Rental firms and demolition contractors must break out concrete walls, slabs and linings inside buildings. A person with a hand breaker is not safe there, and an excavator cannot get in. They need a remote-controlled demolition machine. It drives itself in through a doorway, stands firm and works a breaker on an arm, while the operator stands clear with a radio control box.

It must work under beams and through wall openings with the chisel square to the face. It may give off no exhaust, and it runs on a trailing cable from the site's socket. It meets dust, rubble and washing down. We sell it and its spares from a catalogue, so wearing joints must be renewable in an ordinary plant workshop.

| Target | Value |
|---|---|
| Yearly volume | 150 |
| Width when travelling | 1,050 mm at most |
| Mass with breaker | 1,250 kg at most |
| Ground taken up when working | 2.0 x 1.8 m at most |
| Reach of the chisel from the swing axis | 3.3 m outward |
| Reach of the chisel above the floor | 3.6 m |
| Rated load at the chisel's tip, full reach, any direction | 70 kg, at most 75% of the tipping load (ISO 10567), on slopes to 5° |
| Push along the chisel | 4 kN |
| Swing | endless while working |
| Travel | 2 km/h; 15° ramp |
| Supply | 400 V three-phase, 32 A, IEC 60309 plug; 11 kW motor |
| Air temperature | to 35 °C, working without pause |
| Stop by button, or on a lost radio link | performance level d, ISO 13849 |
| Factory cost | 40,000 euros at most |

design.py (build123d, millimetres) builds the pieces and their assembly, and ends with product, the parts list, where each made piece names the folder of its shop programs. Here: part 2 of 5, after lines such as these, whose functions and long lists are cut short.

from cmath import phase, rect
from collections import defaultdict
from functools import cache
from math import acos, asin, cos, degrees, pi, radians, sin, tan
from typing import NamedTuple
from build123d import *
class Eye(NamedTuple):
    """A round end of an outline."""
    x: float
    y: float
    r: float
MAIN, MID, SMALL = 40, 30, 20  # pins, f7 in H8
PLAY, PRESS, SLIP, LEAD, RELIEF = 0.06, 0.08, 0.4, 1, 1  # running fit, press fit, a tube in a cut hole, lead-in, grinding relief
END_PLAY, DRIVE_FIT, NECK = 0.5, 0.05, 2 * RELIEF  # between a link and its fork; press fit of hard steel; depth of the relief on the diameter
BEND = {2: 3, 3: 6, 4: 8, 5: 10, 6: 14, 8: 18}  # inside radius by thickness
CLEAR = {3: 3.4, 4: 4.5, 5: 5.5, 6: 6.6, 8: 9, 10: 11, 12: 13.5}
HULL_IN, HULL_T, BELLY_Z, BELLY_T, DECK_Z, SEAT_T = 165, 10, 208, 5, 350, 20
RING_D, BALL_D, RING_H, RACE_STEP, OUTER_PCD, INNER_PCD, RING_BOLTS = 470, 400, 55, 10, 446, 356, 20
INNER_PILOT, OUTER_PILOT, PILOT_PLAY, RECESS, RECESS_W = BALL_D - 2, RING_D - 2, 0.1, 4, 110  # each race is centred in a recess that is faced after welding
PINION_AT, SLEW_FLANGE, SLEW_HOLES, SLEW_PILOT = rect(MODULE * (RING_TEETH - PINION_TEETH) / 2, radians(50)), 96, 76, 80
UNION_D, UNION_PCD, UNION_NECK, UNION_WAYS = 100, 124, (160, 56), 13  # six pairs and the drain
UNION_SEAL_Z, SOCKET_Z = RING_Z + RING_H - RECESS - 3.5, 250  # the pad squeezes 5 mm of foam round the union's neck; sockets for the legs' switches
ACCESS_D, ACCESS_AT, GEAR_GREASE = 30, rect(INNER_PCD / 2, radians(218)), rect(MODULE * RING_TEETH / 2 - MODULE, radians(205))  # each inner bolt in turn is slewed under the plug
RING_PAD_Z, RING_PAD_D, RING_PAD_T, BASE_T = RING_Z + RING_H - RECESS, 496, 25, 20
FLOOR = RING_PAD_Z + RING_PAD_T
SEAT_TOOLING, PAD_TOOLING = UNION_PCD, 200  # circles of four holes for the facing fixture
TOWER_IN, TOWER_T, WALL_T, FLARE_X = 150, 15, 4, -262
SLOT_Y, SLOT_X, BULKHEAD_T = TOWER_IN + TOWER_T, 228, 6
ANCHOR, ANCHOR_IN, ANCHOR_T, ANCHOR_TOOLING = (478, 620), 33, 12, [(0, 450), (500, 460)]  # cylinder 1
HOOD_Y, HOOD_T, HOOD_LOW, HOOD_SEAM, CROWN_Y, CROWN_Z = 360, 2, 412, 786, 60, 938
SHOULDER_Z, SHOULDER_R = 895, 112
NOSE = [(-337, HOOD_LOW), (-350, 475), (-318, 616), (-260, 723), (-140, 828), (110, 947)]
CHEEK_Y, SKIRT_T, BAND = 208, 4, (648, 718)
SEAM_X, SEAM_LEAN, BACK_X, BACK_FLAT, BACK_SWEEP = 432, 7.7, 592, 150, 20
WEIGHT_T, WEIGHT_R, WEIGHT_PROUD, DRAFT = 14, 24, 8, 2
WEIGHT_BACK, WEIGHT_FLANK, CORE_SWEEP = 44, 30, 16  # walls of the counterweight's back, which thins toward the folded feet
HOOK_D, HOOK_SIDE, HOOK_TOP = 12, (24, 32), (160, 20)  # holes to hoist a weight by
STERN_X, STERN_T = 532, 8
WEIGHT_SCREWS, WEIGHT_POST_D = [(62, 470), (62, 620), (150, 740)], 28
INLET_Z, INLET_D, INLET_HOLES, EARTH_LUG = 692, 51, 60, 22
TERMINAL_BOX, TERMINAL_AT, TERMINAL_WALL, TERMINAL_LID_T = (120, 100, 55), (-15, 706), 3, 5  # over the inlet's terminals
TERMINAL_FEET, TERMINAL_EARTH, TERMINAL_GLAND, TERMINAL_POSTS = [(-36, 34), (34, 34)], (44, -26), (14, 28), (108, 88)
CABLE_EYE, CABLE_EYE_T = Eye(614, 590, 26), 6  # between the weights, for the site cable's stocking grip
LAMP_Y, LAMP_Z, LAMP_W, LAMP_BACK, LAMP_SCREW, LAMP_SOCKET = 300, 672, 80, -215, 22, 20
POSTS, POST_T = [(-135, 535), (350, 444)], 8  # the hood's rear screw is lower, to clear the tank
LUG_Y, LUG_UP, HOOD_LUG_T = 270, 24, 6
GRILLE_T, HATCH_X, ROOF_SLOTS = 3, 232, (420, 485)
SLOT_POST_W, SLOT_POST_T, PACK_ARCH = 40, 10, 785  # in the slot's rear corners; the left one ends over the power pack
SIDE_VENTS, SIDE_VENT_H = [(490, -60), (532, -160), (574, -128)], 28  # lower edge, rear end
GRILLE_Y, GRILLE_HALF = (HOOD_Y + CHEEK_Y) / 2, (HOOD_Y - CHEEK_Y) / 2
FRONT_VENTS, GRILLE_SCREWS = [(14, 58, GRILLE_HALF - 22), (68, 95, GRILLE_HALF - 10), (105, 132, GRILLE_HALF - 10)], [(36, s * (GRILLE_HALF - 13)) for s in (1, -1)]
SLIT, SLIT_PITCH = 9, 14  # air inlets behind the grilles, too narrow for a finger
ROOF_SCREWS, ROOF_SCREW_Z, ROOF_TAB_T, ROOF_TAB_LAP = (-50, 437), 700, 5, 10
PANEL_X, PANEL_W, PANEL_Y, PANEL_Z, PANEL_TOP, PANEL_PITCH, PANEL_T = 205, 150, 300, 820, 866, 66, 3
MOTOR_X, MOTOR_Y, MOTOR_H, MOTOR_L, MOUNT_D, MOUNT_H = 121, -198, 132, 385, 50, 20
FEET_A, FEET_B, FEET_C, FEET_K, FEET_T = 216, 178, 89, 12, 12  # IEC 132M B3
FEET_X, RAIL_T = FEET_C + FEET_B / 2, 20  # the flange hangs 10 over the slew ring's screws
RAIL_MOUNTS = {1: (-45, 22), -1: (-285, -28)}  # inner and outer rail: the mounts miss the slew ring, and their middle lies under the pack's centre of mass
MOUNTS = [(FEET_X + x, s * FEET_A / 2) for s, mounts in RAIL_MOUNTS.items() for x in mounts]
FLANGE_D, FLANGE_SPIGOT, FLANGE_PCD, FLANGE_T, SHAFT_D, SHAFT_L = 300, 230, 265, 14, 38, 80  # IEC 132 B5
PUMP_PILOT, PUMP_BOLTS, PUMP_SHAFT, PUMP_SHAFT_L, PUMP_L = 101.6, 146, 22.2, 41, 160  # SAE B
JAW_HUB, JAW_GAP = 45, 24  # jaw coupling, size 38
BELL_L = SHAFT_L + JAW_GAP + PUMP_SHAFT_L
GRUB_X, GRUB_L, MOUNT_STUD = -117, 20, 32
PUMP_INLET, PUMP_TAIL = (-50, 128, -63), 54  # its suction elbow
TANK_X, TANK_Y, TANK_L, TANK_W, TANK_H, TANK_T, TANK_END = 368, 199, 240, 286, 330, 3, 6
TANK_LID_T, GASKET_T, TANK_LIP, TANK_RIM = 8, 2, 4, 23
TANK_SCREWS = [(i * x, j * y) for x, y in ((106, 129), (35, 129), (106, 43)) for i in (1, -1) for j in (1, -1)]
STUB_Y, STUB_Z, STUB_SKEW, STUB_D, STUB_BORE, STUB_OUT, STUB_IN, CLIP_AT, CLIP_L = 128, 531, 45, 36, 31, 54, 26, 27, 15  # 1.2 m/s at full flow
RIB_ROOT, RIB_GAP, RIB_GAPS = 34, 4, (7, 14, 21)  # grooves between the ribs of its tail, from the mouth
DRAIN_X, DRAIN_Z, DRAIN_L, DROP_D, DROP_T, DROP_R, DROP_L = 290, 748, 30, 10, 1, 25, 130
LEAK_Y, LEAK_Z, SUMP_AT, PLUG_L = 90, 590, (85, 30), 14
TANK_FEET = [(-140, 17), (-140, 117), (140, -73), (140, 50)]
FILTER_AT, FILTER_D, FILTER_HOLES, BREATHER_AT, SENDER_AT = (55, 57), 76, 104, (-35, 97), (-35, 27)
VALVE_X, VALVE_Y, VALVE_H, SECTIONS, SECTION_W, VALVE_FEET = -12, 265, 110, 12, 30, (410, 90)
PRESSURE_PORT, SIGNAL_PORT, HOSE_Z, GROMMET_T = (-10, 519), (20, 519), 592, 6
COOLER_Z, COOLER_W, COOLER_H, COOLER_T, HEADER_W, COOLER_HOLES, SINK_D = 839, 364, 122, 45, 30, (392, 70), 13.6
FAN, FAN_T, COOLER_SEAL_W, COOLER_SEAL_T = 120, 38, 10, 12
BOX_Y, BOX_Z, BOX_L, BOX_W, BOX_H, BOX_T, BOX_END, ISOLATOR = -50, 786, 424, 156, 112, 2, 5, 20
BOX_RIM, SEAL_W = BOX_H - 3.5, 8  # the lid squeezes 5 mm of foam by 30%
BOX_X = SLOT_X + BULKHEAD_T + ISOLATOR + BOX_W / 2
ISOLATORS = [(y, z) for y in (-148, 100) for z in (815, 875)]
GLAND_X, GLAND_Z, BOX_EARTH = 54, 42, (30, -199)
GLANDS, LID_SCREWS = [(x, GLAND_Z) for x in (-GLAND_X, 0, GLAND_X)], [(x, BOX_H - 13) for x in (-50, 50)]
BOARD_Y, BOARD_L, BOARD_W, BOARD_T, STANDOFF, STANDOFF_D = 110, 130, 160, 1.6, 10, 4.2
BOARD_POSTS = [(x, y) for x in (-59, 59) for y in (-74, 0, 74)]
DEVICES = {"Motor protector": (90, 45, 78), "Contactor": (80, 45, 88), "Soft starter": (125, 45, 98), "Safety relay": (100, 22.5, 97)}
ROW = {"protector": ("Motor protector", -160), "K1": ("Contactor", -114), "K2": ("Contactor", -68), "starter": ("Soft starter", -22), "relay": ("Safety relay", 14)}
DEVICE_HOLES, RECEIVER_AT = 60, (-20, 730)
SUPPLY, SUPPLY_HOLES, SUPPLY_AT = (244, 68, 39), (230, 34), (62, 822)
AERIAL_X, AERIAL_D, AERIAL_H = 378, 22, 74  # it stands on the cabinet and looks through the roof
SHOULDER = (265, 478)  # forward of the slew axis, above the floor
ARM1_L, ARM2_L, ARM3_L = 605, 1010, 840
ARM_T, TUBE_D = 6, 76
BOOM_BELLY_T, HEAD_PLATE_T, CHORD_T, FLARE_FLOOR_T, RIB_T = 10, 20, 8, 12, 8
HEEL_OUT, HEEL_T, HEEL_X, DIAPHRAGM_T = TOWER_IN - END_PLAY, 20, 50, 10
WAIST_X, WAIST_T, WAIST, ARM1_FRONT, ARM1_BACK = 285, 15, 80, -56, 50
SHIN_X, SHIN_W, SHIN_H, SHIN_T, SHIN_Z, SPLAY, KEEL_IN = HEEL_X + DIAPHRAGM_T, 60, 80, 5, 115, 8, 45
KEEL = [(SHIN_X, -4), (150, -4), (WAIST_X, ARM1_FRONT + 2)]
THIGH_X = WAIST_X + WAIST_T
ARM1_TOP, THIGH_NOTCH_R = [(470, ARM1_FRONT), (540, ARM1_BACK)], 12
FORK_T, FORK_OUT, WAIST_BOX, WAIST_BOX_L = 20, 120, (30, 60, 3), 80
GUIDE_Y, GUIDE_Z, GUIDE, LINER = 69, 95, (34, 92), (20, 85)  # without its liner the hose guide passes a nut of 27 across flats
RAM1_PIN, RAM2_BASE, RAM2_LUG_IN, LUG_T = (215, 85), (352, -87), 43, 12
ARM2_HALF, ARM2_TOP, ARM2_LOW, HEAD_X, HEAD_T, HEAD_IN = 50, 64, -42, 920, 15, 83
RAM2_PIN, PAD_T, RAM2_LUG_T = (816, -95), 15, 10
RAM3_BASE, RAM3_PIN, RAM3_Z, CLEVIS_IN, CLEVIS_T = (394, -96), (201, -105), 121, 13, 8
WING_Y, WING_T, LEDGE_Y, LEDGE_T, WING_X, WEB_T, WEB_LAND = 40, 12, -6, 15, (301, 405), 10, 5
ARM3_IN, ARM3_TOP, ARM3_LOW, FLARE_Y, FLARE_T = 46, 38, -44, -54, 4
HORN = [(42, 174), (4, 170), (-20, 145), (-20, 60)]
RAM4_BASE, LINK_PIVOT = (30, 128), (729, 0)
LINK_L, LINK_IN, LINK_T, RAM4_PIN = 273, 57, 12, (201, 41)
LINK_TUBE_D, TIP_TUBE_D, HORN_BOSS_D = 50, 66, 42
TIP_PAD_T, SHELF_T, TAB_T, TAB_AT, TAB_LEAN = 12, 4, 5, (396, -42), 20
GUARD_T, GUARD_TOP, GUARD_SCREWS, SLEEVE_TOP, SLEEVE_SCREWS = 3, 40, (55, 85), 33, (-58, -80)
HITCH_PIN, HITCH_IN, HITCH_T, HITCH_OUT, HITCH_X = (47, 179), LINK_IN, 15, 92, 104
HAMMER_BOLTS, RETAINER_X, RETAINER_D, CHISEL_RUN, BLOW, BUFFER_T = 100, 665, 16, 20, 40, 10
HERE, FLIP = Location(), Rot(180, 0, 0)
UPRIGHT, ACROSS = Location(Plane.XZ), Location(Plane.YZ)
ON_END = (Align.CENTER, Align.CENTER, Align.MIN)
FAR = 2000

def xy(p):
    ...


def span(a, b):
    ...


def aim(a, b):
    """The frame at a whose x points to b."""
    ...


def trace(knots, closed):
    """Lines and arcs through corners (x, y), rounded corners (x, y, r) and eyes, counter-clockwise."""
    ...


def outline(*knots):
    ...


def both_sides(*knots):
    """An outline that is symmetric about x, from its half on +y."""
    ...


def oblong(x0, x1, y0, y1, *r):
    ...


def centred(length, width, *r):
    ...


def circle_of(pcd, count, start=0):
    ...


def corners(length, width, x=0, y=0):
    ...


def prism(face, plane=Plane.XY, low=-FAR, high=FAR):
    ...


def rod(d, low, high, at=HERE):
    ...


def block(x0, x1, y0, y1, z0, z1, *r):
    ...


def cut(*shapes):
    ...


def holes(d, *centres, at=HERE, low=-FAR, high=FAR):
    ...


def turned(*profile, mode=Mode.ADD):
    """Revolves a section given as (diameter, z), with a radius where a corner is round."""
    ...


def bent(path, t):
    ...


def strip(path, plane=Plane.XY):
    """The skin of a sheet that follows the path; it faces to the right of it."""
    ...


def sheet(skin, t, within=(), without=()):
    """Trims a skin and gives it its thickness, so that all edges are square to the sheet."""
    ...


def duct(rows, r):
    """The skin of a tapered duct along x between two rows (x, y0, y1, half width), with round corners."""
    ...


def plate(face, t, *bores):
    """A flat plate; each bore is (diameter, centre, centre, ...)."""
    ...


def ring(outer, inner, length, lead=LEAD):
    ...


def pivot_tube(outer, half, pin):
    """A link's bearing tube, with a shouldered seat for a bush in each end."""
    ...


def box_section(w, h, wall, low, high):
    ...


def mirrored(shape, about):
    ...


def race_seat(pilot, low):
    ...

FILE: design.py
def make_union_housing():
    """Slip ring and angle sensor lie in the collar over its flange."""
    with BuildPart() as part:
        turned((0, -130), (UNION_D, -130), (UNION_D, 0), (UNION_PCD + 20, 0), (UNION_PCD + 20, 10), (104, 10), (104, 29), (70.1, 29), (70.1, -114), (78, -114), (78, -120), (0, -120))
        holes(CLEAR[8], *circle_of(UNION_PCD, 4, 45))
    return part.part


def union_flange():
    return centred(*(side + 2 * SEAL_W for side in UNION_NECK), 10 + SEAL_W)


def make_union_seal():
    """As squeezed."""
    return plate(union_flange() - centred(*UNION_NECK, 10), RING_PAD_Z - UNION_SEAL_Z)


def make_union_spindle():
    with BuildPart() as part:
        add([rod(76, -119.9, -114.1), rod(70, -119.9, 30), prism(union_flange(), low=30, high=UNION_SEAL_Z - DECK_Z)])
        add(prism(centred(*UNION_NECK, 10), low=30, high=115))  # the turret turns it by these flats
    return part.part


# ======================================================================== Turret frame
def hood_section(grow=0, low=HOOD_LOW, crown=BEND[HOOD_T]):
    """The inside of the hood as (y, z), from +y over the top."""
    half = [(HOOD_Y + grow, low), (HOOD_Y + grow, SHOULDER_Z + grow, SHOULDER_R + grow), (CROWN_Y, CROWN_Z + grow, crown)]
    return [*half, *[(-y, *rest) for y, *rest in half[::-1]]]


def seam_x(z):
    return SEAM_X + (z - HOOD_LOW) * tan(radians(SEAM_LEAN))


def nose_x(z):
    (xa, za), (xb, zb) = next(run for run in zip(NOSE, NOSE[1:]) if run[1][1] >= z)
    return xa + (xb - xa) * (z - za) / (zb - za)


def hood_room():
    """The hood as seen from its side."""
    top = NOSE[-1][1]
    return prism(outline(*bent(NOSE, HOOD_T), (seam_x(top), top), (SEAM_X, HOOD_LOW)), Plane.XZ)


SLOT_EDGE = [(SLOT_X + BULKHEAD_T + 8, SLOT_Y), (FLARE_X, SLOT_Y, BEND[WALL_T] + WALL_T), (NOSE[1][0] - 5, CHEEK_Y)]


def make_ring_pad(faced=True):
    """The thick middle of the turret's base, which lies on the slew ring and carries the pinion"""
    with BuildPart() as part:
        Cylinder(RING_PAD_D / 2, RING_PAD_T, align=ON_END)
        cut(prism(centred(*(side + 2 * END_PLAY for side in UNION_NECK), 10)))
        holes(CLEAR[12], *circle_of(OUTER_PCD, RING_BOLTS))
        holes(SLEW_PILOT + PILOT_PLAY, xy(PINION_AT))
        holes(10, *corners(SLEW_HOLES, SLEW_HOLES, *xy(PINION_AT)))
        holes(6, *circle_of(PAD_TOOLING, 4), xy(GEAR_GREASE))
        holes(ACCESS_D, xy(ACCESS_AT))
        if faced:
            race_seat(OUTER_PILOT, 0)
    return part.part


def make_turret_base():
    side = HOOD_Y - 1
    edge = both_sides((-290, 130), (-318, TOWER_IN), (-333, CHEEK_Y), (-333, side), (SEAM_X - 8, side), (SEAM_X - 2, side - 14), (STERN_X - 30, side - 14, 20), (STERN_X + STERN_T + 2, 210))
    with BuildPart() as part:
        extrude(edge, BASE_T)
        holes(RING_PAD_D + SLIP, (0, 0))
        holes(CLEAR[10], *MOUNTS, at=Pos(MOTOR_X, MOTOR_Y))
        holes(8, *TANK_FEET, at=Pos(TANK_X, TANK_Y))
        holes(8, *corners(*VALVE_FEET, VALVE_X, VALVE_Y))
        holes(36, SUMP_AT, at=Pos(TANK_X, TANK_Y))  # under the tank's drain plug
    return part.part


def make_tower():
    x, z = -SHOULDER[0], SHOULDER[1]
    return plate(outline((x - 45, FLOOR), (20, FLOOR), (20, FLOOR + 40), (-120, FLOOR + 66), Eye(x, z, 44)), TOWER_T, (MAIN, (x, z)))


def slot_wall():
    """The wall on +y, flared toward the cheek."""
    sheet(strip(SLOT_EDGE), WALL_T, [Pos(3, 0, -1) * hood_room(), block(-FAR, FAR, 0, FAR, FLOOR, CROWN_Z - 17)],
          [prism(oblong(-SHOULDER[0] - 34, 34 - SHOULDER[0], 0, SHOULDER[1] + 34, 15), Plane.XZ)])


def make_slot_wall_right():
    with BuildPart() as part:
        slot_wall()
        cut(prism(outline((-195, 540, 15), (-100, 492, 15), (170, 492, 15), (170, 645, 15), (-195, 645, 15)), Plane.XZ))  # hoses
        cut(prism(oblong(SLOT_X + BULKHEAD_T + 1, FAR, STUB_Z, STUB_Z + 90, 3), Plane.XZ))  # the tank's stub passes here
        holes(CLEAR[4], (-DEVICE_HOLES / 2, 0), (DEVICE_HOLES / 2, 0), at=UPRIGHT * Pos(*RECEIVER_AT))
    return part.part


def make_hose_grommet():
    """A rubber sheet over the wall's window, which keeps the hoses off its edges"""
    low = HOSE_Z - 19
    with BuildPart() as part:
        extrude(outline((-210, 525, 20), (-105, 478, 20), (185, 478, 20), (185, 660, 20), (-210, 660, 20)), GROMMET_T)
        cut(*(prism(oblong(x0, x1, low, HOSE_Z + up, 6)) for x0, x1, up in ((-186, 162, 19), (-83, -57, 39), (98, 122, 47))))
        holes(27, PRESSURE_PORT, at=Pos(-23, -9))
        holes(16, SIGNAL_PORT, at=Pos(-26, -8))
    return part.part


def make_slot_wall_left():
    with BuildPart() as part:
        slot_wall()
        cut(prism(outline((-196, 490, 15), (0, 490, 15), (0, 0), (FAR, 0), (FAR, PACK_ARCH), (45, PACK_ARCH, 15), (-50, 712, 15), (-196, 712, 15)), Plane.XZ))  # power pack
        holes(CLEAR[4], *corners(*SUPPLY_HOLES, *SUPPLY_AT), at=UPRIGHT)
        mirror(about=Plane.XZ, mode=Mode.REPLACE)
    return part.part


def slot_post(low):
    return plate(oblong(SLOT_X - SLOT_POST_W, SLOT_X, low, CROWN_Z - 17), SLOT_POST_T)


def make_slot_post_right():
    return slot_post(FLOOR)


def make_slot_post_left():
    return slot_post(PACK_ARCH)


def make_bulkhead():
    eaves, gate = CROWN_Z - 17, 62
    edge = outline((gate, FLOOR), (SLOT_Y, FLOOR), (SLOT_Y, eaves), (CROWN_Y, CROWN_Z - 1), (-CROWN_Y, CROWN_Z - 1), (-SLOT_Y, eaves), (-SLOT_Y, 762), (gate, 762, 6))
    with BuildPart() as part:
        extrude(edge, BULKHEAD_T)
        holes(CLEAR[6], *ISOLATORS)
        cut(prism(oblong(0, STUB_Y + 16, STUB_Z - 30, LEAK_Z + 20, 8)))  # suction and drain hoses
    return part.part


def make_anchor_plate():
    """A beam across the whole slew ring, with the eye for cylinder 1."""
    toe = -BALL_D / 2 - 5
    edge = outline((toe, FLOOR), (STERN_X, FLOOR), (STERN_X, ANCHOR[1] - 20), Eye(*ANCHOR, 32), (ANCHOR[0] - 20, 560, 20), (180, 503, 200), (0, 492, 200), (toe, FLOOR + 24))
    return plate(edge, ANCHOR_T, (MID, ANCHOR), (CLEAR[5], *ANCHOR_TOOLING))


def make_stern_plate():
    """The cooler's core lies in its fork."""
    fork, low, top = COOLER_W / 2 + 1, COOLER_Z - COOLER_H / 2 - 1, COOLER_Z + COOLER_HOLES[1] / 2 + 16
    half = [(90, FLOOR), (90, 680, 20), (fork + 26, 730, 20), (fork + 26, top, 6), (fork, top, 6), (fork, low)]
    with BuildPart() as part:
        extrude(outline(*half, *[(-y, *rest) for y, *rest in half[::-1]]), STERN_T)
        holes(CLEAR[6], *corners(*COOLER_HOLES, 0, COOLER_Z))
        with Locations(*[(*c, STERN_T) for c in corners(*COOLER_HOLES, 0, COOLER_Z)]):
            CounterSinkHole(CLEAR[6] / 2, SINK_D / 2, counter_sink_angle=90)
        holes(WEIGHT_POST_D + SLIP, *[(s * y, z) for y, z in WEIGHT_SCREWS for s in (1, -1)])
        holes(INLET_D, (0, INLET_Z))
        holes(5, *corners(INLET_HOLES, INLET_HOLES, 0, INLET_Z))
        holes(6, *TERMINAL_FEET, TERMINAL_EARTH, at=Pos(*TERMINAL_AT) * Rot(0, 180, 0))
    return part.part


def make_cable_eye():
    x, z, _ = CABLE_EYE
    return plate(outline((STERN_X + STERN_T, z - 55), CABLE_EYE, (STERN_X + STERN_T, z + 55)), CABLE_EYE_T, (20, (x, z)))


def hood_post(z):
    return plate(oblong(-18, 18, FLOOR, z + 14), POST_T, (8, (0, z)))


def make_front_post():
    return hood_post(POSTS[0][1])


def make_rear_post():
    return hood_post(POSTS[1][1])


def make_weight_post():
    return ring(WEIGHT_POST_D, 10, BACK_X - WEIGHT_BACK - STERN_X, LEAD / 2)


def make_hood_lug():
    return plate(oblong(-14, 14, SLOT_Y + WALL_T - LUG_Y, 15), HOOD_LUG_T, (6, (0, 0)))


def make_switch_panel():
    """x along the robot, from the middle of the recess."""
    with BuildPart() as part:
        sheet(strip(bent([(PANEL_Y - PANEL_T, HOOD_SEAM), (PANEL_Y - PANEL_T, PANEL_TOP), (SLOT_Y + WALL_T, PANEL_TOP)], PANEL_T), Plane.YZ), PANEL_T,
              [block(-PANEL_W / 2, PANEL_W / 2, 0, FAR, 0, FAR)], [block(SLOT_X - PANEL_X, FAR, -FAR, PANEL_Y - 35, 0, FAR, 6)])
        holes(22.3, (-PANEL_PITCH / 2, PANEL_Z), (PANEL_PITCH / 2, PANEL_Z), at=UPRIGHT)  # 22 mm control devices
    return part.part


# ======================================================================== Hood
def side_outline(low, top):
    return outline((seam_x(low), low), (seam_x(top), top), (nose_x(top), top), *[p for p in NOSE[::-1] if low < p[1] < top], (nose_x(low), low))


def make_roof():
    with BuildPart() as part:
        sheet(strip(hood_section(low=HOOD_SEAM), Plane.YZ), HOOD_T, [hood_room()],
              [prism(oblong(-FAR, SLOT_X, -SLOT_Y, SLOT_Y, 4)), prism(oblong(PANEL_X - PANEL_W / 2, PANEL_X + PANEL_W / 2, 0, PANEL_TOP - 8), Plane.XZ, high=0)])
        holes(AERIAL_D + 8, (AERIAL_X, 0))
        cut(*(Pos(x, 0) * prism(centred(8, 30, 3)) for x in ROOF_SLOTS))
    return part.part


def make_roof_tab():
    """It hangs behind the side panel. With four screws out the roof lifts off for daily service"""
    return plate(oblong(-12, 12, -14, HOOD_SEAM + ROOF_TAB_LAP - ROOF_SCREW_Z, 2), ROOF_TAB_T, (6, (0, 0)))


def slits(low, top):
    """The lower edges of the air inlets behind one opening of a grille."""
    return range(low + 2, top - SLIT, SLIT_PITCH)


def make_hood_side():
    with BuildPart() as part:
        extrude(side_outline(HOOD_LOW, HOOD_SEAM), HOOD_T)
        with BuildSketch(Pos(463, 752)):
            SlotOverall(56, 14, rotation=90)  # hand grip
        extrude(amount=HOOD_T, mode=Mode.SUBTRACT)
        holes(CLEAR[8], *POSTS)
        holes(CLEAR[6], *[(x, ROOF_SCREW_Z) for x in ROOF_SCREWS])
        for low, end in SIDE_VENTS:
            cut(*(prism(oblong(nose_x(z) + 20, end - 10 - (z - low), z, z + SLIT, 3)) for z in slits(low, low + SIDE_VENT_H)))
    return part.part


def make_skirt():
    return plate(side_outline(HOOD_LOW, NOSE[1][1]), SKIRT_T, (CLEAR[8], POSTS[1]))


def make_side_band():
    return plate(outline((-160, BAND[0]), *[(seam_x(z) - 3, z) for z in BAND], (-240, BAND[1])), HOOD_T, (CLEAR[6], *[(x, ROOF_SCREW_Z) for x in ROOF_SCREWS]))


def make_side_grille():
    low, top = NOSE[1][1] + 4, NOSE[2][1] - 2
    with BuildPart() as part:
        extrude(outline((nose_x(low), low), (-25, low), (-134, top), (nose_x(top), top)), GRILLE_T)
        for z, end in SIDE_VENTS:
            cut(prism(outline((nose_x(z) + 14, z, 4), (end, z, 4), (end - 22, z + SIDE_VENT_H, 4), (nose_x(z + SIDE_VENT_H) + 14, z + SIDE_VENT_H, 4))))
        holes(CLEAR[8], POSTS[0])
    return part.part

@cache
def make_cheek_right():
    plan = outline(*[p[:2] for p in SLOT_EDGE], (SLOT_EDGE[-1][0], FAR / 2), (SLOT_EDGE[0][0], FAR / 2))
    with BuildPart() as part:
        sheet(strip(bent(NOSE[::-1], HOOD_T), Plane.XZ), HOOD_T, [prism(outline(*hood_section(low=0)), Plane.YZ), prism(plan)],
              [Pos(0, LAMP_Y, LAMP_Z) * prism(centred(LAMP_W - 4, LAMP_W - 4, 2), Plane.YZ)])
        holes(CLEAR[6], (LUG_UP, LUG_Y), at=facet(3), low=-5, high=5)
        holes(6, (30, GRILLE_Y), at=facet(0), low=-5, high=5)  # lets wash water out
        grille = facet(1) * Pos(0, GRILLE_Y)
        holes(CLEAR[6], *GRILLE_SCREWS, at=grille, low=-5, high=5)
        for low, top, half in FRONT_VENTS:
            cut(*(grille * block(x, x + SLIT, 2 - half, half - 2, -5, 5, 3) for x in slits(low, top)))
    return part.part


def make_cheek_left():
    return mirrored(make_cheek_right(), Plane.XZ)


def facet(k):
    """On the inside of a cheek's k-th face: x up its slope, y as the robot's, z outward."""
    return UPRIGHT * aim(NOSE[k], NOSE[k + 1]) * Rot(-90, 0, 0)


def make_cheek_guard():
    """Where the grille wraps into the slot; x along the flare of the wall."""
    return plate(outline((82, FLOOR + 4), (91, NOSE[1][1]), (57, NOSE[2][1] - 4), (32, 592, 12), (56, 490, 20), (44, 455, 10), (44, FLOOR + 4)), GRILLE_T,
                 (6, (52, 578), (68, 512)))


def make_front_grille():
    with BuildPart() as part:
        extrude(oblong(4, abs(span(NOSE[1], NOSE[2])) - 4, -GRILLE_HALF, GRILLE_HALF, 3), GRILLE_T)
        cut(*(prism(oblong(low, top, -half, half, 4)) for low, top, half in FRONT_VENTS))
        holes(CLEAR[6], *GRILLE_SCREWS)
    return part.part


def make_lamp_pocket():
    """z forward from its back."""
    with BuildPart() as part:
        add(box_section(LAMP_W, LAMP_W, 2, 0, 150))
        split(bisect_by=Plane(LAMP.inverse() * facet(2)), keep=Keep.BOTTOM)
        holes(CLEAR[5], (0, LAMP_SCREW), at=UPRIGHT)
    return part.part


LAMP = Pos(LAMP_BACK, 0, LAMP_Z) * Rot(0, -90, 0)


def make_lamp():
    with BuildPart() as part:
        extrude(centred(LAMP_W - 4.2, LAMP_W - 4.2, 4), 44)
        cut(prism(centred(LAMP_W - 14, LAMP_W - 14, 4), low=42))  # glass
        extrude(centred(16, 18, 3), -LAMP_SOCKET)
        for side in (HERE, Rot(0, 0, 180)):
            holes(5, (0, LAMP_SCREW), at=side * UPRIGHT, low=LAMP_W / 2 - 14)
    return part.part


def make_roof_plate():
    return plate(both_sides((0, 27, 4), (55, 22, 10), (78, 36, 8), (120, 30, 20)), GRILLE_T)


SEAM = Pos(SEAM_X + 3, 0, HOOD_LOW) * Rot(0, SEAM_LEAN, 0) * ACROSS


@cache
def weight_form(wall):
    """Half of the hood's back, a wall inside its skin; its rim lies on z = 0."""
    draft, sweep, wide = tan(radians(DRAFT)), tan(radians(CORE_SWEEP if wall else BACK_SWEEP)), 300
    sections = [Pos(0, 4 - HOOD_LOW, z) * outline(*hood_section(WEIGHT_PROUD - wall - z * draft, HOOD_LOW - 100, 200)).outer_wire() for z in (0, 180)]
    middle, flank, r = (WEIGHT_BACK, WEIGHT_FLANK, 100) if wall else (0, 0, 500)
    plan = both_sides((0, BACK_FLAT + wide), (BACK_X - flank - wide * sweep, BACK_FLAT + wide), (BACK_X - middle, BACK_FLAT + (middle - flank) / sweep, r))
    with BuildPart() as part:
        add(Solid.make_loft(sections, ruled=True))
        add(SEAM.inverse() * prism(plan), mode=Mode.INTERSECT)
        back, walls = ([e for f in part.faces() if (f.normal_at().Z > 0.5) == rear for e in f.edges()] for rear in (True, False))
        fillet([e for e in back if e in walls and e.center().Y > 0], WEIGHT_R - wall)
        if not wall:
            add(SEAM.inverse() * Pos(BACK_X - 14, *WEIGHT_SCREWS[-1]) * ACROSS * Solid.make_cone(20, 13, 14))  # a level seat for the outer screw
            fillet([e for e in part.edges(Select.NEW) if e.geom_type != GeomType.LINE], 3)
        split(bisect_by=Plane(SEAM.inverse() * Pos(0, 0, HOOD_LOW)))
        split(bisect_by=Plane((1, 0, 0), z_dir=(1, 0, -draft)))
    return part.part


def weight_windows():
    """Air vents, and half of the opening for the power inlet"""
    inlet, deep = round((SEAM.inverse() * Pos(BACK_X, 0, INLET_Z)).position.Y), 150
    rows = [(110, 280, y, y + 16) for y in range(90, 280, 38)] + [(20, 172, y, y + 22) for y in range(388, 470, 39)] + [(-20, 44, inlet - 46, inlet + 62)]
    return [Solid.make_loft([Pos(0, 0, z) * oblong(x0 - g, x1 + g, y0 - g, y1 + g, 6 + g).outer_wire() for z, g in ((0, deep * tan(radians(DRAFT))), (deep, 0))], ruled=True)
            for x0, x1, y0, y1 in rows]


@cache
def make_rear_weight_right():
    with BuildPart() as part:
        add(weight_form(0))
        cut(weight_form(WEIGHT_T))
        cut(*weight_windows())
        holes(CLEAR[10], *WEIGHT_SCREWS, at=SEAM.inverse() * ACROSS)
        holes(HOOK_D, HOOK_SIDE, at=ACROSS)
        holes(HOOK_D, HOOK_TOP, at=UPRIGHT)
    return part.part


def make_rear_weight_left():
    return mirrored(make_rear_weight_right(), Plane.YZ)


# ======================================================================== Power pack: x rearward from the motor's flange
def make_motor():
    with BuildPart() as part:
        with BuildSketch(Plane.YZ.offset(70)):
            Circle(113)
            with PolarLocations(117, 24, 7.5):
                Rectangle(24, 5)
        extrude(amount=220)
        cut(*(block(0, FAR, y - 30, y + 30, -FAR, -85) for y in (-122, 122)))
        add([rod(FLANGE_SPIGOT - 0.1, -4, 70, ACROSS), rod(FLANGE_D, 0, FLANGE_T, ACROSS), rod(220, 290, 320, ACROSS), rod(254, 320, MOTOR_L, ACROSS)])
        fillet(part.edges().sort_by(Axis.X)[-1], 16)
        for x in (FEET_C, FEET_C + FEET_B):
            add([block(x - 20, x + 20, -126, 126, -MOTOR_H, FEET_T - MOTOR_H, 8), block(x - 18, x + 18, -60, 60, -MOTOR_H, -90)])  # feet
        add(block(140, 260, -60, 60, 100, 180, 8))  # terminal box
        holes(FEET_K, *corners(FEET_B, FEET_A, FEET_X), high=FEET_T - MOTOR_H)
        holes(15, *circle_of(FLANGE_PCD, 4, 45), at=ACROSS, high=FLANGE_T)
        cut(rod(SHAFT_D + 0.2, -4, 330, ACROSS), rod(131, 80, 280, ACROSS), rod(244, 330, MOTOR_L - 8, ACROSS), rod(170, 330, MOTOR_L, ACROSS))
    return part.part


def make_motor_rotor():
    with BuildPart() as part:
        add([rod(SHAFT_D, -SHAFT_L, 372, ACROSS), rod(130, 81, 279, ACROSS)])
        add(block(-SHAFT_L, -30, -5, 5, 0, SHAFT_D / 2 + 3))  # key 10 x 8
        add([Rot(60 * k, 0, 0) * block(336, 372, -1.5, 1.5, -112, 112) for k in range(3)])  # fan
    return part.part


def make_coupling():
    pump_end = -SHAFT_L - JAW_GAP
    with BuildPart() as part:
        add([rod(66, pump_end - PUMP_SHAFT_L + 11, JAW_HUB - SHAFT_L, ACROSS), rod(80, pump_end - 6, 6 - SHAFT_L, ACROSS)])  # the pump's hub is the short one
        holes(8, (GRUB_X, 0), at=UPRIGHT, low=0)
        cut(rod(SHAFT_D, -SHAFT_L, 0, ACROSS), block(-SHAFT_L, 0, -5, 5, 0, SHAFT_D / 2 + 3.3))
        cut(rod(PUMP_SHAFT, -FAR, pump_end, ACROSS), block(-FAR, pump_end, -3.2, 3.2, 0, PUMP_SHAFT / 2 + 3.3))
    return part.part


def make_bell_housing():
    section = [(0, FLANGE_SPIGOT), (0, FLANGE_D), (-18, FLANGE_D), (-18, 240), (-BELL_L, 176), (-BELL_L, PUMP_PILOT), (20 - BELL_L, PUMP_PILOT), (20 - BELL_L, 168), (-6, FLANGE_SPIGOT)]
    with BuildPart() as part:
        revolve(outline(*[(x, d / 2) for x, d in section]), Axis.X)
        holes(12, *circle_of(FLANGE_PCD, 4, 45), *circle_of(PUMP_BOLTS, 2, 90), at=ACROSS)
        holes(10, (GRUB_X, 0), at=UPRIGHT, low=0)  # for the set screw; too small for a finger
    return part.part


INTAKE = Pos(*PUMP_INLET) * ACROSS * aim((0, 0), PUMP_INLET[1:])


def hose_tail(root, mouth):
    """A ribbed tail, 1 over the hose's bore; the clip presses the hose into its grooves."""
    with BuildPart() as part:
        add(Pos(0, 0, root) * ring(STUB_D, STUB_BORE, mouth - root))
        for z in RIB_GAPS:
            turned(*[(d, mouth - z - w) for d, w in ((RIB_ROOT, 0), (STUB_D, 0), (STUB_D, RIB_GAP), (RIB_ROOT, RIB_GAP))], mode=Mode.SUBTRACT)
    return part.part


def make_pump():
    """x from its flange."""
    with BuildPart() as part:
        extrude(Plane.YZ * outline(Eye(0, -PUMP_BOLTS / 2, 15), Eye(0, 0, 58), Eye(0, PUMP_BOLTS / 2, 15), Eye(0, 0, 58)), -14)
        add([rod(PUMP_PILOT - 0.1, 0, 9, ACROSS), prism(centred(106, 116, 25), Plane.YZ, -PUMP_L, -14)])
        add(block(-PUMP_L, -90, -22, 22, 50, 92, 4))  # load-sensing control
        add([INTAKE * block(-96, 22, -22, 22, -22, 22, 8), INTAKE * hose_tail(0, PUMP_TAIL)])
        holes(CLEAR[12], *circle_of(PUMP_BOLTS, 2, 90), at=ACROSS, low=-14)
        cut(rod(PUMP_SHAFT + 0.2, -130, 9, ACROSS), rod(81, -120, -50, ACROSS))
    return part.part


def make_pump_shaft():
    end = PUMP_SHAFT_L
    with BuildPart() as part:
        add([rod(PUMP_SHAFT, -129, end, ACROSS), rod(80, -119, -51, ACROSS), block(12, end, -3.2, 3.2, 0, PUMP_SHAFT / 2 + 3)])
    return part.part


def motor_rail(mounts):
    half, end = MOUNT_D / 2, FEET_B / 2 + 20
    return plate(oblong(min(mounts[0] - half, -end), end, -half, half, 6), RAIL_T, (10, *circle_of(FEET_B, 2)), (CLEAR[10], *[(x, 0) for x in mounts]))


def make_motor_rail():
    return motor_rail(RAIL_MOUNTS[1])


def make_long_motor_rail():
    return motor_rail(RAIL_MOUNTS[-1])


def make_motor_mount():
    with BuildPart() as part:
        turned((0, -MOUNT_STUD), (10, -MOUNT_STUD), (10, 0), (MOUNT_D, 0), (MOUNT_D, MOUNT_H), (10, MOUNT_H), (10, MOUNT_H + MOUNT_STUD), (0, MOUNT_H + MOUNT_STUD))
    return part.part


# ======================================================================== Tank, valves, cooler
def tank_plan(grow=TANK_LIP):
    return centred(TANK_L + 2 * grow, TANK_W + 2 * grow, 8)


def make_tank_floor():
    with BuildPart() as part:
        extrude(tank_plan(), TANK_END)
        add([Pos(*foot) * prism(centred(36, 28, 8), low=0, high=TANK_END) for foot in [(x * 0.96, y) for x, y in TANK_FEET]])
        holes(CLEAR[8], *TANK_FEET)
        holes(20, SUMP_AT)
    return part.part


def tank_wall():
    x, y = TANK_L / 2 - TANK_T, TANK_W / 2 - TANK_T
    sheet(strip(bent([(x, 0), (x, y), (-x, y), (-x, 0)], TANK_T)), TANK_T, [block(-FAR, FAR, -FAR, FAR, 0, TANK_H)])


def make_tank_outer_wall():
    with BuildPart() as part:
        tank_wall()
    return part.part


def make_tank_inner_wall():
    shift = TANK_T / 2 * tan(radians(STUB_SKEW))
    with BuildPart() as part:
        tank_wall()
        with BuildSketch(ACROSS * Pos(TANK_Y - STUB_Y - shift, STUB_Z - FLOOR - TANK_END)):
            Ellipse((STUB_D + SLIP) / 2 / cos(radians(STUB_SKEW)) + shift, STUB_D / 2 + 0.3)
        extrude(amount=TANK_L, mode=Mode.SUBTRACT)
        holes(8, (TANK_Y - LEAK_Y, LEAK_Z - FLOOR - TANK_END), at=ACROSS, low=0)
        holes(8, (TANK_X - DRAIN_X, DRAIN_Z - FLOOR - TANK_END), at=UPRIGHT)
    return part.part


def make_suction_stub():
    return hose_tail(-STUB_IN, STUB_OUT)


def make_drop_pipe():
    """It leads the pump's leak oil in under the oil level."""
    with BuildPart() as part:
        with BuildSketch(Plane.YZ):
            Circle(DROP_D / 2)
            Circle(DROP_D / 2 - DROP_T, mode=Mode.SUBTRACT)
        sweep(path=Wire.combine(trace([(0, 0), (2 * DROP_R, 0, DROP_R), (2 * DROP_R, -DROP_R - DROP_L)], False))[0])
    return part.part


def make_hose_clip():
    """With the end of the suction hose under it."""
    with BuildPart() as part:
        add([rod(STUB_D + 9, 0, STUB_OUT - CLIP_AT), rod(STUB_D + 11, 1.5, CLIP_L - 1.5), block(21, 31, -11, 11, 1.5, CLIP_L - 1.5, 3)])
        holes(STUB_D, (0, 0))
    return part.part


def make_drain_coupling():
    with BuildPart() as part:
        add([rod(14, 0, DRAIN_L), prism(hexagon(17), low=9, high=15), prism(hexagon(19), low=18, high=DRAIN_L)])
        holes(8, (0, 0))
    return part.part


def make_tank_rim():
    return plate(tank_plan() - tank_plan(-TANK_RIM), TANK_END, (6, *TANK_SCREWS))


def make_tank_gasket():
    return plate(tank_plan() - tank_plan(-TANK_RIM), GASKET_T, (CLEAR[6], *TANK_SCREWS))


def make_tank_lid():
    """It comes off for cleaning."""
    return plate(tank_plan(), TANK_LID_T, (FILTER_D + 1, FILTER_AT), (20, BREATHER_AT, SENDER_AT), (CLEAR[6], *TANK_SCREWS),
                 (8, *[(FILTER_AT[0], FILTER_AT[1] + s * FILTER_HOLES / 2) for s in (1, -1)]))


def make_return_filter():
    with BuildPart() as part:
        extrude(outline(Eye(0, -FILTER_HOLES / 2, 11), Eye(0, 0, 46), Eye(0, FILTER_HOLES / 2, 11), Eye(0, 0, 46)), 10)
        turned((0, -190), (FILTER_D - 10, -190), (FILTER_D, -180), (FILTER_D, 10), (84, 10), (84, 52), (60, 62), (0, 62))
        holes(CLEAR[8], *circle_of(FILTER_HOLES, 2, 90))
    return part.part


def make_breather():
    with BuildPart() as part:
        turned((0, -10), (20, -10), (20, 0), (28, 0), (28, 14), (46, 14), (46, 44), (38, 50), (0, 50))
    return part.part


def make_oil_sender():
    with BuildPart() as part:
        turned((0, -150), (12, -150), (12, -10), (20, -10), (20, 0), (30, 0), (30, 12), (16, 12), (16, 32), (0, 32))
    return part.part


def section_x(k):
    return (k - (SECTIONS - 1) / 2) * SECTION_W


def make_valve_block():
    half = SECTIONS * SECTION_W / 2
    with BuildPart() as part:
        add(block(-half - 14, half + 14, -42, 42, 14, VALVE_H - 2))
        for k in range(SECTIONS):
            add(Pos(section_x(k), 0) * block(0.5 - SECTION_W / 2, SECTION_W / 2 - 0.5, -44, 44, 14, VALVE_H))
            add(rod(26, -82, 82, UPRIGHT * Pos(section_x(k), 48)))  # its two coils
        add([Rot(0, 0, a) * block(half, half + 36, -56, 56, 0, 16, 4) for a in (0, 180)])
        holes(CLEAR[8], *corners(*VALVE_FEET))
    return part.part


def make_oil_cooler():
    """z rearward from the face of its two headers."""
    front = STERN_T - COOLER_T
    with BuildPart() as part:
        extrude(centred(COOLER_W + 2 * HEADER_W, COOLER_H, 6), front)
        extrude(centred(COOLER_W, COOLER_H), STERN_T)
        cut(*(Pos(0, y) * prism(centred(COOLER_W - 2 * COOLER_SEAL_W, 8)) for y in range(-50, 51, 10)))
        for x in (-FAN - 1, 0, FAN + 1):
            add(Pos(x, 0) * prism(centred(FAN, FAN, 6), low=front - FAN_T, high=front))
            cut(rod(FAN - 6, front - FAN_T, front, Pos(x, 0)) - rod(50, front - FAN_T, front, Pos(x, 0)))
        holes(6, *corners(*COOLER_HOLES), low=-14)
    return part.part


def make_cooler_seal():
    """The rear weights squeeze it by a third, so that all the cooler's air leaves by their vents."""
    return plate(centred(COOLER_W, COOLER_H) - centred(COOLER_W - 2 * COOLER_SEAL_W, COOLER_H - 2 * COOLER_SEAL_W), COOLER_SEAL_T)


# ======================================================================== Cabinet: from the middle of its underside
def make_cabinet_tray():
    x = BOX_W / 2 - BOX_T
    with BuildPart() as part:
        sheet(strip(bent([(-x, BOX_RIM), (-x, BOX_T), (x, BOX_T), (x, BOX_RIM)], BOX_T), Plane.XZ), BOX_T, [block(-FAR, FAR, -BOX_L / 2, BOX_L / 2, -FAR, FAR)])
        holes(CLEAR[4], *[(s * DEVICE_HOLES / 2, y) for _, y in ROW.values() for s in (1, -1)])
        holes(STANDOFF_D, *BOARD_POSTS, at=Pos(0, BOARD_Y))
        holes(CLEAR[6], BOX_EARTH)
        holes(CLEAR[6], *[(y - BOX_Y, z - BOX_Z) for y, z in ISOLATORS], at=ACROSS, high=0)
    return part.part


def make_cabinet_end():
    edge = outline((-BOX_W / 2, 0, 5), (BOX_W / 2, 0, 5), (BOX_W / 2, BOX_RIM), (-BOX_W / 2, BOX_RIM))
    return plate(edge, BOX_END, (25.4, *GLANDS), (5, *LID_SCREWS))


def make_cabinet_lid():
    y = BOX_L / 2 + BOX_END
    with BuildPart() as part:
        sheet(strip(bent([(y, BOX_H - 24), (y, BOX_H), (-y, BOX_H), (-y, BOX_H - 24)], BOX_T), Plane.YZ), BOX_T, [block(-BOX_W / 2, BOX_W / 2, -FAR, FAR, 0, FAR)])
        holes(CLEAR[5], *LID_SCREWS, at=UPRIGHT)
        holes(CLEAR[6], BOX_EARTH, (AERIAL_X - BOX_X, -BOX_Y))
    return part.part


def make_lid_seal():
    """As squeezed."""
    return plate(centred(BOX_W, BOX_L + 4) - centred(BOX_W - 2 * SEAL_W, BOX_L + 4 - 2 * SEAL_W), BOX_H - BOX_RIM)


def make_controller_board():
    return plate(centred(BOARD_L, BOARD_W), BOARD_T, (3.2, *BOARD_POSTS))


def device(name):
    """A switchgear case with a terminal step at each end."""
    length, width, high = DEVICES[name]
    with BuildPart() as part:
        extrude(centred(length, width, 2), high - 28)
        extrude(centred(length - 36, width, 2), high)
        holes(4, *circle_of(DEVICE_HOLES, 2), high=10)
    return part.part


def make_radio_receiver():
    with BuildPart() as part:
        extrude(centred(120, 90, 8), 42)
        add(rod(10, 0, 57, Pos(-40, 0, 21) * Rot(-90, 0, 0)))  # socket for the aerial's lead
        holes(4, *circle_of(DEVICE_HOLES, 2), high=10)
    return part.part


def make_aerial():
    with BuildPart() as part:
        turned((0, -10), (6, -10), (6, 0), (AERIAL_D, 0), (AERIAL_D, 20), (12, AERIAL_H, 4), (0, AERIAL_H))
    return part.part


def make_power_supply():
    with BuildPart() as part:
        extrude(centred(*SUPPLY[:2], 3), SUPPLY[2])
        holes(4, *corners(*SUPPLY_HOLES), high=10)
    return part.part


def make_isolator():
    with BuildPart() as part:
        turned((0, -10), (6, -10), (6, 0), (25, 0), (25, ISOLATOR), (6, ISOLATOR), (6, ISOLATOR - 10), (0, ISOLATOR - 10))
    return part.part


def make_earth_lug():
    with BuildPart() as part:
        extrude(outline(Eye(0, 0, 6), (-14, 3), (-14, -3)), 1)
        add(rod(6, -EARTH_LUG, -12, Pos(0, 0, 3.5) * ACROSS))
        holes(CLEAR[6], (0, 0))
    return part.part


def make_standoff():
    return plate(Face(Wire.make_circle(STANDOFF_D / 2)), STANDOFF, (3, (0, 0)))


def make_cable_gland():
    with BuildPart() as part:
        extrude(hexagon(30), 6)
        turned((0, -11), (25, -11), (25, 6), (29, 6), (29, 20), (23, 26), (0, 26))
        holes(14.5, (0, 0))
    return part.part


def make_gland_nut():
    return plate(hexagon(32), 6, (25, (0, 0)))


def panel_device(*head):
    turned((0, -13), (22, -13), (22, 0), (29.5, 0), (29.5, 11), *head)
    add(rod(21, -47, -13))


def make_stop_button():
    with BuildPart() as part:
        panel_device((18, 11), (18, 20), (40, 22), (40, 33), (28, 39), (0, 39))
    return part.part


def make_main_switch():
    with BuildPart() as part:
        panel_device((44, 11), (44, 16), (0, 16))
        add(block(-21, 21, -5, 5, 16, 34, 3))
    return part.part


def make_switch_contacts():
    """The contact block with its fixing ring."""
    return plate(centred(44, 36, 3), 44, (22, (0, 0)))


TERMINALS = Pos(STERN_X, *TERMINAL_AT) * ACROSS * Rot(0, 180, 0)
TERMINAL_END = ACROSS * Pos(*TERMINAL_GLAND, TERMINAL_BOX[0] / 2)


def make_terminal_box():
    """z forward from the stern plate, on which it is bedded in sealant."""
    (length, width, high), wall, posts = TERMINAL_BOX, TERMINAL_WALL, corners(*TERMINAL_POSTS)
    with BuildPart() as part:
        extrude(centred(length, width, 6), high)
        cut(prism(centred(length - 2 * wall, width - 2 * wall), low=wall))
        add([Pos(*post) * prism(centred(10, 10, 4), low=0, high=high) for post in posts])
        holes(4, *posts, low=high - 12)
        holes(INLET_D, (TERMINAL_AT[0], INLET_Z - TERMINAL_AT[1]))
        holes(CLEAR[6], *TERMINAL_FEET, TERMINAL_EARTH)
        holes(25.4, TERMINAL_GLAND, at=ACROSS, low=0)
    return part.part


def make_terminal_lid():
    return plate(centred(*TERMINAL_BOX[:2], 6), TERMINAL_LID_T, (CLEAR[4], *corners(*TERMINAL_POSTS)))


def make_power_inlet():
    """IEC 60309, 32 A, five poles."""
    with BuildPart() as part:
        extrude(centred(75, 75, 6), 6)
        turned((0, -24), (50, -24), (50, 6), (63, 6), (63, 52), (57, 52), (57, 12), (0, 12))
        add([rod(6, 12, 46, Pos(*pole)) for pole in circle_of(30, 5, 270)])
        holes(CLEAR[5], *corners(INLET_HOLES, INLET_HOLES))
    return part.part


# ======================================================================== Arm 1
def make_heel():
    return plate(outline((HEEL_X, -34), (HEEL_X, ARM1_BACK), Eye(0, 0, 50)), HEEL_T, (TUBE_D + SLIP, (0, 0)))


def make_heel_tube():
    return pivot_tube(TUBE_D, HEEL_OUT, MAIN)


def make_heel_plate():
    return plate(oblong(-40, ARM1_BACK + 4, -HEEL_OUT, HEEL_OUT, 6), DIAPHRAGM_T)


def make_shin():
    """One leg of the A-frame, z along it."""
    length = (WAIST_X - SHIN_X) / cos(radians(SPLAY))
    with BuildPart() as part:
        add(box_section(SHIN_W, SHIN_H, SHIN_T, -20, length + 20))
        split(bisect_by=Plane(Rot(0, -SPLAY, 0)), keep=Keep.TOP)
        split(bisect_by=Plane(Pos(0, 0, length) * Rot(0, -SPLAY, 0)), keep=Keep.BOTTOM)
    return part.part


def make_keel_side():
    return plate(outline(*KEEL, (WAIST_X, ARM1_BACK - ARM_T), (SHIN_X, ARM1_BACK - ARM_T)), ARM_T)


def make_keel_plate():
    with BuildPart() as part:
        sheet(strip(bent([(x, y + 2 * WALL_T) for x, y in KEEL], WALL_T)), WALL_T, [block(0, WAIST_X, -FAR, FAR, -KEEL_IN, KEEL_IN)],
              [prism(oblong(222, 276, -18, 18), Plane.XZ)])  # hoses to cylinder 2
    return part.part


def make_shin_back():
    with BuildPart() as part:
        extrude(both_sides((SHIN_X, SHIN_Z), (WAIST_X, WAIST)), ARM_T)
        cut(Pos(100, 0) * prism(centred(50, 40, 12)))  # hoses
    return part.part


def make_waist_plate():
    """On the right it runs out into the hose guide."""
    edge = outline((ARM1_FRONT - 1, -WAIST - 1, 8), (-39, -WAIST - 6), (-39, -147, 6), (68, -147, 6), (68, -60, 6), (ARM1_BACK + 3, -60, 6),
                   (ARM1_BACK + 3, 30, 6), (98, 30, 6), (98, 153, 6), (-39, 153, 6), (-39, WAIST + 6), (ARM1_FRONT - 1, WAIST + 1, 8))
    with BuildPart() as part:
        extrude(edge, WAIST_T)
        cut(Pos(GUIDE_Y, GUIDE_Z) * prism(centred(*GUIDE, 6)))
    return part.part


def make_guide_liner():
    """Slit, to go round the hoses once they are threaded"""
    with BuildPart() as part:
        extrude(centred(*GUIDE, 6) - centred(*LINER, 5), BUFFER_T)
        cut(prism(oblong(0, FAR, -0.5, 0.5)))
    return part.part


def make_waist_box():
    return box_section(*WAIST_BOX, 0, WAIST_BOX_L)


@cache
def make_thigh_right():
    (xa, ya), (xb, yb) = ARM1_TOP
    edge = outline((THIGH_X, ya - 5), (xa, ya - 5), (xa, ya + 22, THIGH_NOTCH_R), (xa + 14, ya + 22), (xb, yb), (THIGH_X, yb))
    with BuildPart() as part:
        sheet(duct([(x, ARM1_FRONT, 200, WAIST) for x in (0, ARM1_L)], BEND[ARM_T] + ARM_T), -ARM_T, [prism(edge)],
              [block(0, FAR, -FAR, 0, -FAR, 32), block(0, FAR, -FAR, FAR, -FAR, 0)])
    return part.part


def make_thigh_left():
    return mirrored(make_thigh_right(), Plane.XY)


THIGH_CAP = aim(*ARM1_TOP) * Pos(0, ARM_T) * UPRIGHT


def make_thigh_rib():
    """It backs a lug of cylinder 2, and runs on to the cap, where it shares the fork's load with the wall"""
    with BuildPart() as part:
        extrude(oblong(THIGH_X, ARM1_L, ARM1_FRONT + ARM_T, ARM1_BACK - ARM_T), RIB_T)
        split(bisect_by=Plane(THIGH_CAP), keep=Keep.BOTTOM)
    return part.part


def make_thigh_back():
    return plate(oblong(THIGH_X, ARM1_TOP[1][0] - 12, ARM_T - WAIST, WAIST - ARM_T), ARM_T)


def make_thigh_cap():
    return plate(oblong(22, abs(span(*ARM1_TOP)) - 4, ARM_T - WAIST, WAIST - ARM_T), ARM_T)


def make_fork_ear():
    return plate(outline((470, -26), Eye(ARM1_L, 0, 44), (500, ARM1_BACK - 6), (440, ARM1_BACK - 6, 10)), FORK_T, (MAIN, (ARM1_L, 0)))


def make_fork_pad():
    return plate(outline((528, -28, 6), Eye(ARM1_L, 0, 39), (550, 38, 6)), FORK_T, (MAIN, (ARM1_L, 0)))


def make_lift_lug():
    return plate(outline((130, ARM1_BACK), (WAIST_X - 8, ARM1_BACK), Eye(*RAM1_PIN, 32)), ANCHOR_T, (MID, RAM1_PIN))


def make_reach_lug():
    return plate(outline((THIGH_X + 4, ARM1_FRONT), Eye(*RAM2_BASE, 30), (420, ARM1_FRONT)), LUG_T, (MID, RAM2_BASE))


# ======================================================================== Arm 2
def make_boom_channel():
    z, y = ARM2_HALF - ARM_T, ARM2_TOP - ARM_T
    edge = outline(Eye(0, -2, 45), (45, ARM2_LOW), (HEAD_X, ARM2_LOW), (HEAD_X, 100), (48, 100), (48, 39))
    with BuildPart() as part:
        sheet([Pos(ARM2_L / 2, 0) * f for f in strip(bent([(-60, -z), (y, -z), (y, z), (-60, z)], ARM_T), Plane.YZ)], ARM_T, [prism(edge)])
        holes(TUBE_D + SLIP, (0, 0))
    return part.part


def make_boom_belly():
    with BuildPart() as part:
        extrude(oblong(95, HEAD_X, ARM_T - ARM2_HALF, ARM2_HALF - ARM_T), BOOM_BELLY_T)
        with BuildSketch(Pos(RAM3_BASE[0] + 30, 0)):
            Ellipse(110, 37)  # hoses
        extrude(amount=BOOM_BELLY_T, mode=Mode.SUBTRACT)
    return part.part


def make_boom_tube():
    return pivot_tube(TUBE_D, WAIST - END_PLAY, MAIN)


def make_boom_collar():
    return ring(92, TUBE_D + SLIP, WAIST - ARM2_HALF - 5)


def make_boom_head():
    with BuildPart() as part:
        extrude(both_sides((ARM2_LOW - 4, HEAD_IN + HEAD_T), (50, HEAD_IN + HEAD_T), (ARM2_TOP + 2, ARM2_HALF)), HEAD_PLATE_T)
        cut(prism(oblong(28, FAR, -36, 36, 8)))  # hoses
    return part.part


def make_head_ear():
    return plate(outline((HEAD_X + HEAD_PLATE_T - ARM2_L, ARM2_LOW), Eye(0, 0, 50), (HEAD_X + HEAD_PLATE_T - ARM2_L, 48)), HEAD_T, (MAIN, (0, 0)))


def make_ear_pad():
    return plate(oblong(-64, -52, -22, 28, 3), LUG_T)


def make_head_boss():
    return ring(66, MAIN, FORK_OUT - HEAD_IN - HEAD_T)


def make_boom_pad():
    return plate(outline((690, -14, 8), (715, ARM2_LOW + 4), (HEAD_X, ARM2_LOW + 4), (HEAD_X, 42), (880, 42), (704, 23, 8)), PAD_T)

def make_boom_lug():
    return plate(outline((699, -10, 8), Eye(*RAM2_PIN, 28), (850, -35), (881, 37, 5), (711, 17, 8)), RAM2_LUG_T, (MID, RAM2_PIN))


def make_wing():
    (back, front), edge = WING_X, RAM3_Z + CLEVIS_IN
    return plate(outline((190, ARM2_HALF + 4), (190, ARM2_HALF), (580, ARM2_HALF), (580, ARM2_HALF + 4), (front + 6, 96, 30), (front, edge), (back, edge), (back - 6, 96, 30)), WING_T)


def make_ledge():
    (back, front), edge = WING_X, RAM3_Z + CLEVIS_IN
    return plate(outline((195, ARM2_HALF), (590, ARM2_HALF), (585, 76, 8), (front + 14, 94, 40), (front, edge), (back, edge), (back - 14, 94, 40), (200, 80, 8)), LEDGE_T)


def make_wing_web():
    """Two of them close wing and ledge into a box, which carries the lugs' twist to the boom's wall"""
    half = (WING_Y - WING_T - LEDGE_Y) / 2
    return plate(oblong(-half, half, ARM2_HALF, RAM3_Z + CLEVIS_IN), WEB_T)


def wing_lug(top):
    return plate(outline((WING_X[1], top), (WING_X[0], top), (315, -45, 10), Eye(*RAM3_BASE, 20)), CLEVIS_T, (SMALL, RAM3_BASE))


def make_wing_lug_outer():
    return wing_lug(WING_Y)


def make_wing_lug_inner():
    return wing_lug(LEDGE_Y - LEDGE_T)


# ======================================================================== Arm 3
def make_dipper_side():
    edge = outline(*bent(HORN, 4), Eye(0, 0, 54), (85, -52, 20), (200, -125, 15), (267, -88, 80), (313, -69, 80), (516, -65), (540, -50), Eye(ARM3_L, 0, 44),
                   (283, 42, 120), (209, 63, 120), (127, 106), (62, 120, 10))
    return plate(edge, ARM_T, (TUBE_D + SLIP, (0, 0)), (HORN_BOSS_D + SLIP, RAM4_BASE), (LINK_TUBE_D + SLIP, LINK_PIVOT), (TIP_TUBE_D + SLIP, (ARM3_L, 0)),
                 (8, (590, 10)))  # vent


def make_dipper_top():
    return plate(oblong(130, ARM3_L - 16, -ARM3_IN, ARM3_IN), CHORD_T)


def make_dipper_belly():
    with BuildPart() as part:
        extrude(oblong(95, ARM3_L, -ARM3_IN, ARM3_IN), CHORD_T)
        cut(prism(oblong(600, 690, -32, 32, 12)))  # hoses to the tool
        holes(26, LINK_PIVOT)  # for the grease gun
    return part.part


def make_horn_cap():
    with BuildPart() as part:
        sheet(strip([HORN[0], *[(*p, BEND[WALL_T] + WALL_T) for p in HORN[1:-1]], HORN[-1]]), -WALL_T, [block(-FAR, FAR, 76, FAR, -ARM3_IN, ARM3_IN)],
              [rod(16, -FAR, FAR, UPRIGHT * Pos(HORN[0][0], 0))])  # for the grease gun
    return part.part


def make_horn_boss():
    return ring(HORN_BOSS_D, MID, ARM_T + CLEVIS_T)


def make_dipper_tube():
    return pivot_tube(TUBE_D, HEAD_IN - END_PLAY, MAIN)


def make_dipper_collar():
    return ring(102, TUBE_D + SLIP, HEAD_IN - ARM3_IN - ARM_T - 4)


def make_link_tube():
    return pivot_tube(LINK_TUBE_D, LINK_IN - END_PLAY, MID)


def make_tip_tube():
    return pivot_tube(TIP_TUBE_D, HITCH_IN - END_PLAY, MAIN)


def make_tip_pad():
    return plate(centred(30, 2 * ARM3_IN - 12, 3), TIP_PAD_T)


FLARE = [(ARM3_IN + ARM_T, 116, 266, 20), (RAM3_Z + CLEVIS_IN, 150, 228, -32)]  # z, from x, to x, top


def make_flare_floor():
    (za, a0, a1, _), (zb, b0, b1, _) = FLARE
    return plate(outline((a0 - 6, za), (a1 + 6, za), (b1 + 6, zb), (b0 - 6, zb)), FLARE_FLOOR_T)


@cache
def make_flare_right():
    (za, a0, a1, top_a), (zb, b0, b1, top_b) = FLARE
    form = prism(outline((a0, za), (a1, za), (b1, zb), (b0, zb)), Plane.XZ).intersect(prism(outline((FLARE_Y, za), (top_a, za), (top_b, zb), (FLARE_Y, zb)), Plane.YZ)).solid()
    form = form.fillet(BEND[FLARE_T], [e for e in form.edges() if min(abs(v) for v in e.tangent_at()) > 0.1])
    with BuildPart() as part:
        sheet([f for f in form.faces() if 0.1 < f.normal_at().Z < 0.9], FLARE_T)
    return part.part


def make_flare_left():
    return mirrored(make_flare_right(), Plane.XY)


def make_flare_lug_outer():
    _, x0, x1, top = FLARE[1]
    return plate(outline((x1, top, 9), (x0, top, 9), (x0, FLARE_Y - FLARE_FLOOR_T), Eye(*RAM3_PIN, 20), (x1, FLARE_Y - FLARE_FLOOR_T)), CLEVIS_T, (SMALL, RAM3_PIN))


def make_flare_lug_inner():
    _, x0, x1, _ = FLARE[1]
    return plate(outline((x1, FLARE_Y - FLARE_FLOOR_T), (x0, FLARE_Y - FLARE_FLOOR_T), Eye(*RAM3_PIN, 20)), CLEVIS_T, (SMALL, RAM3_PIN))


def make_hose_shelf():
    return plate(outline((350, 0), (524, 0), (518, 36, 12), (455, 53, 30), (350, 53, 10)), SHELF_T)


def make_shelf_pad():
    return plate(outline((420, -63, 6), (516, -63), (526, -45), (526, ARM3_TOP - SHELF_T / 2), (420, ARM3_TOP - SHELF_T / 2)), SHELF_T)


def make_hose_tab():
    return plate(outline((-20, 0), (20, 0), (20, 26), (-10, 72, 3), (-20, 72, 3)), TAB_T, (8, (8, 14), (-9, 12), (-6, 30), (-9, 50)))


def guard(half, top, edge, screws):
    with BuildPart() as part:
        sheet(strip(bent([(-40, -half), (top, -half), (top, half), (-40, half)], GUARD_T), Plane.YZ), GUARD_T, [prism(outline(*edge))])
        holes(CLEAR[6], *[(x, 0) for x in screws], at=UPRIGHT)
    return part.part


def make_barrel_guard():
    return guard(ARM3_IN + ARM_T + 1, GUARD_TOP, [(38, 60), (38, 12), (96, -24), (482, -34), (456, 26), (456, 60)], GUARD_SCREWS)


def make_rod_guard():
    return guard(48, SLEEVE_TOP, [(-425, 60), (-425, 8), (-330, -30), (-70, -30), (-46, 22), (-46, 60)], SLEEVE_SCREWS)
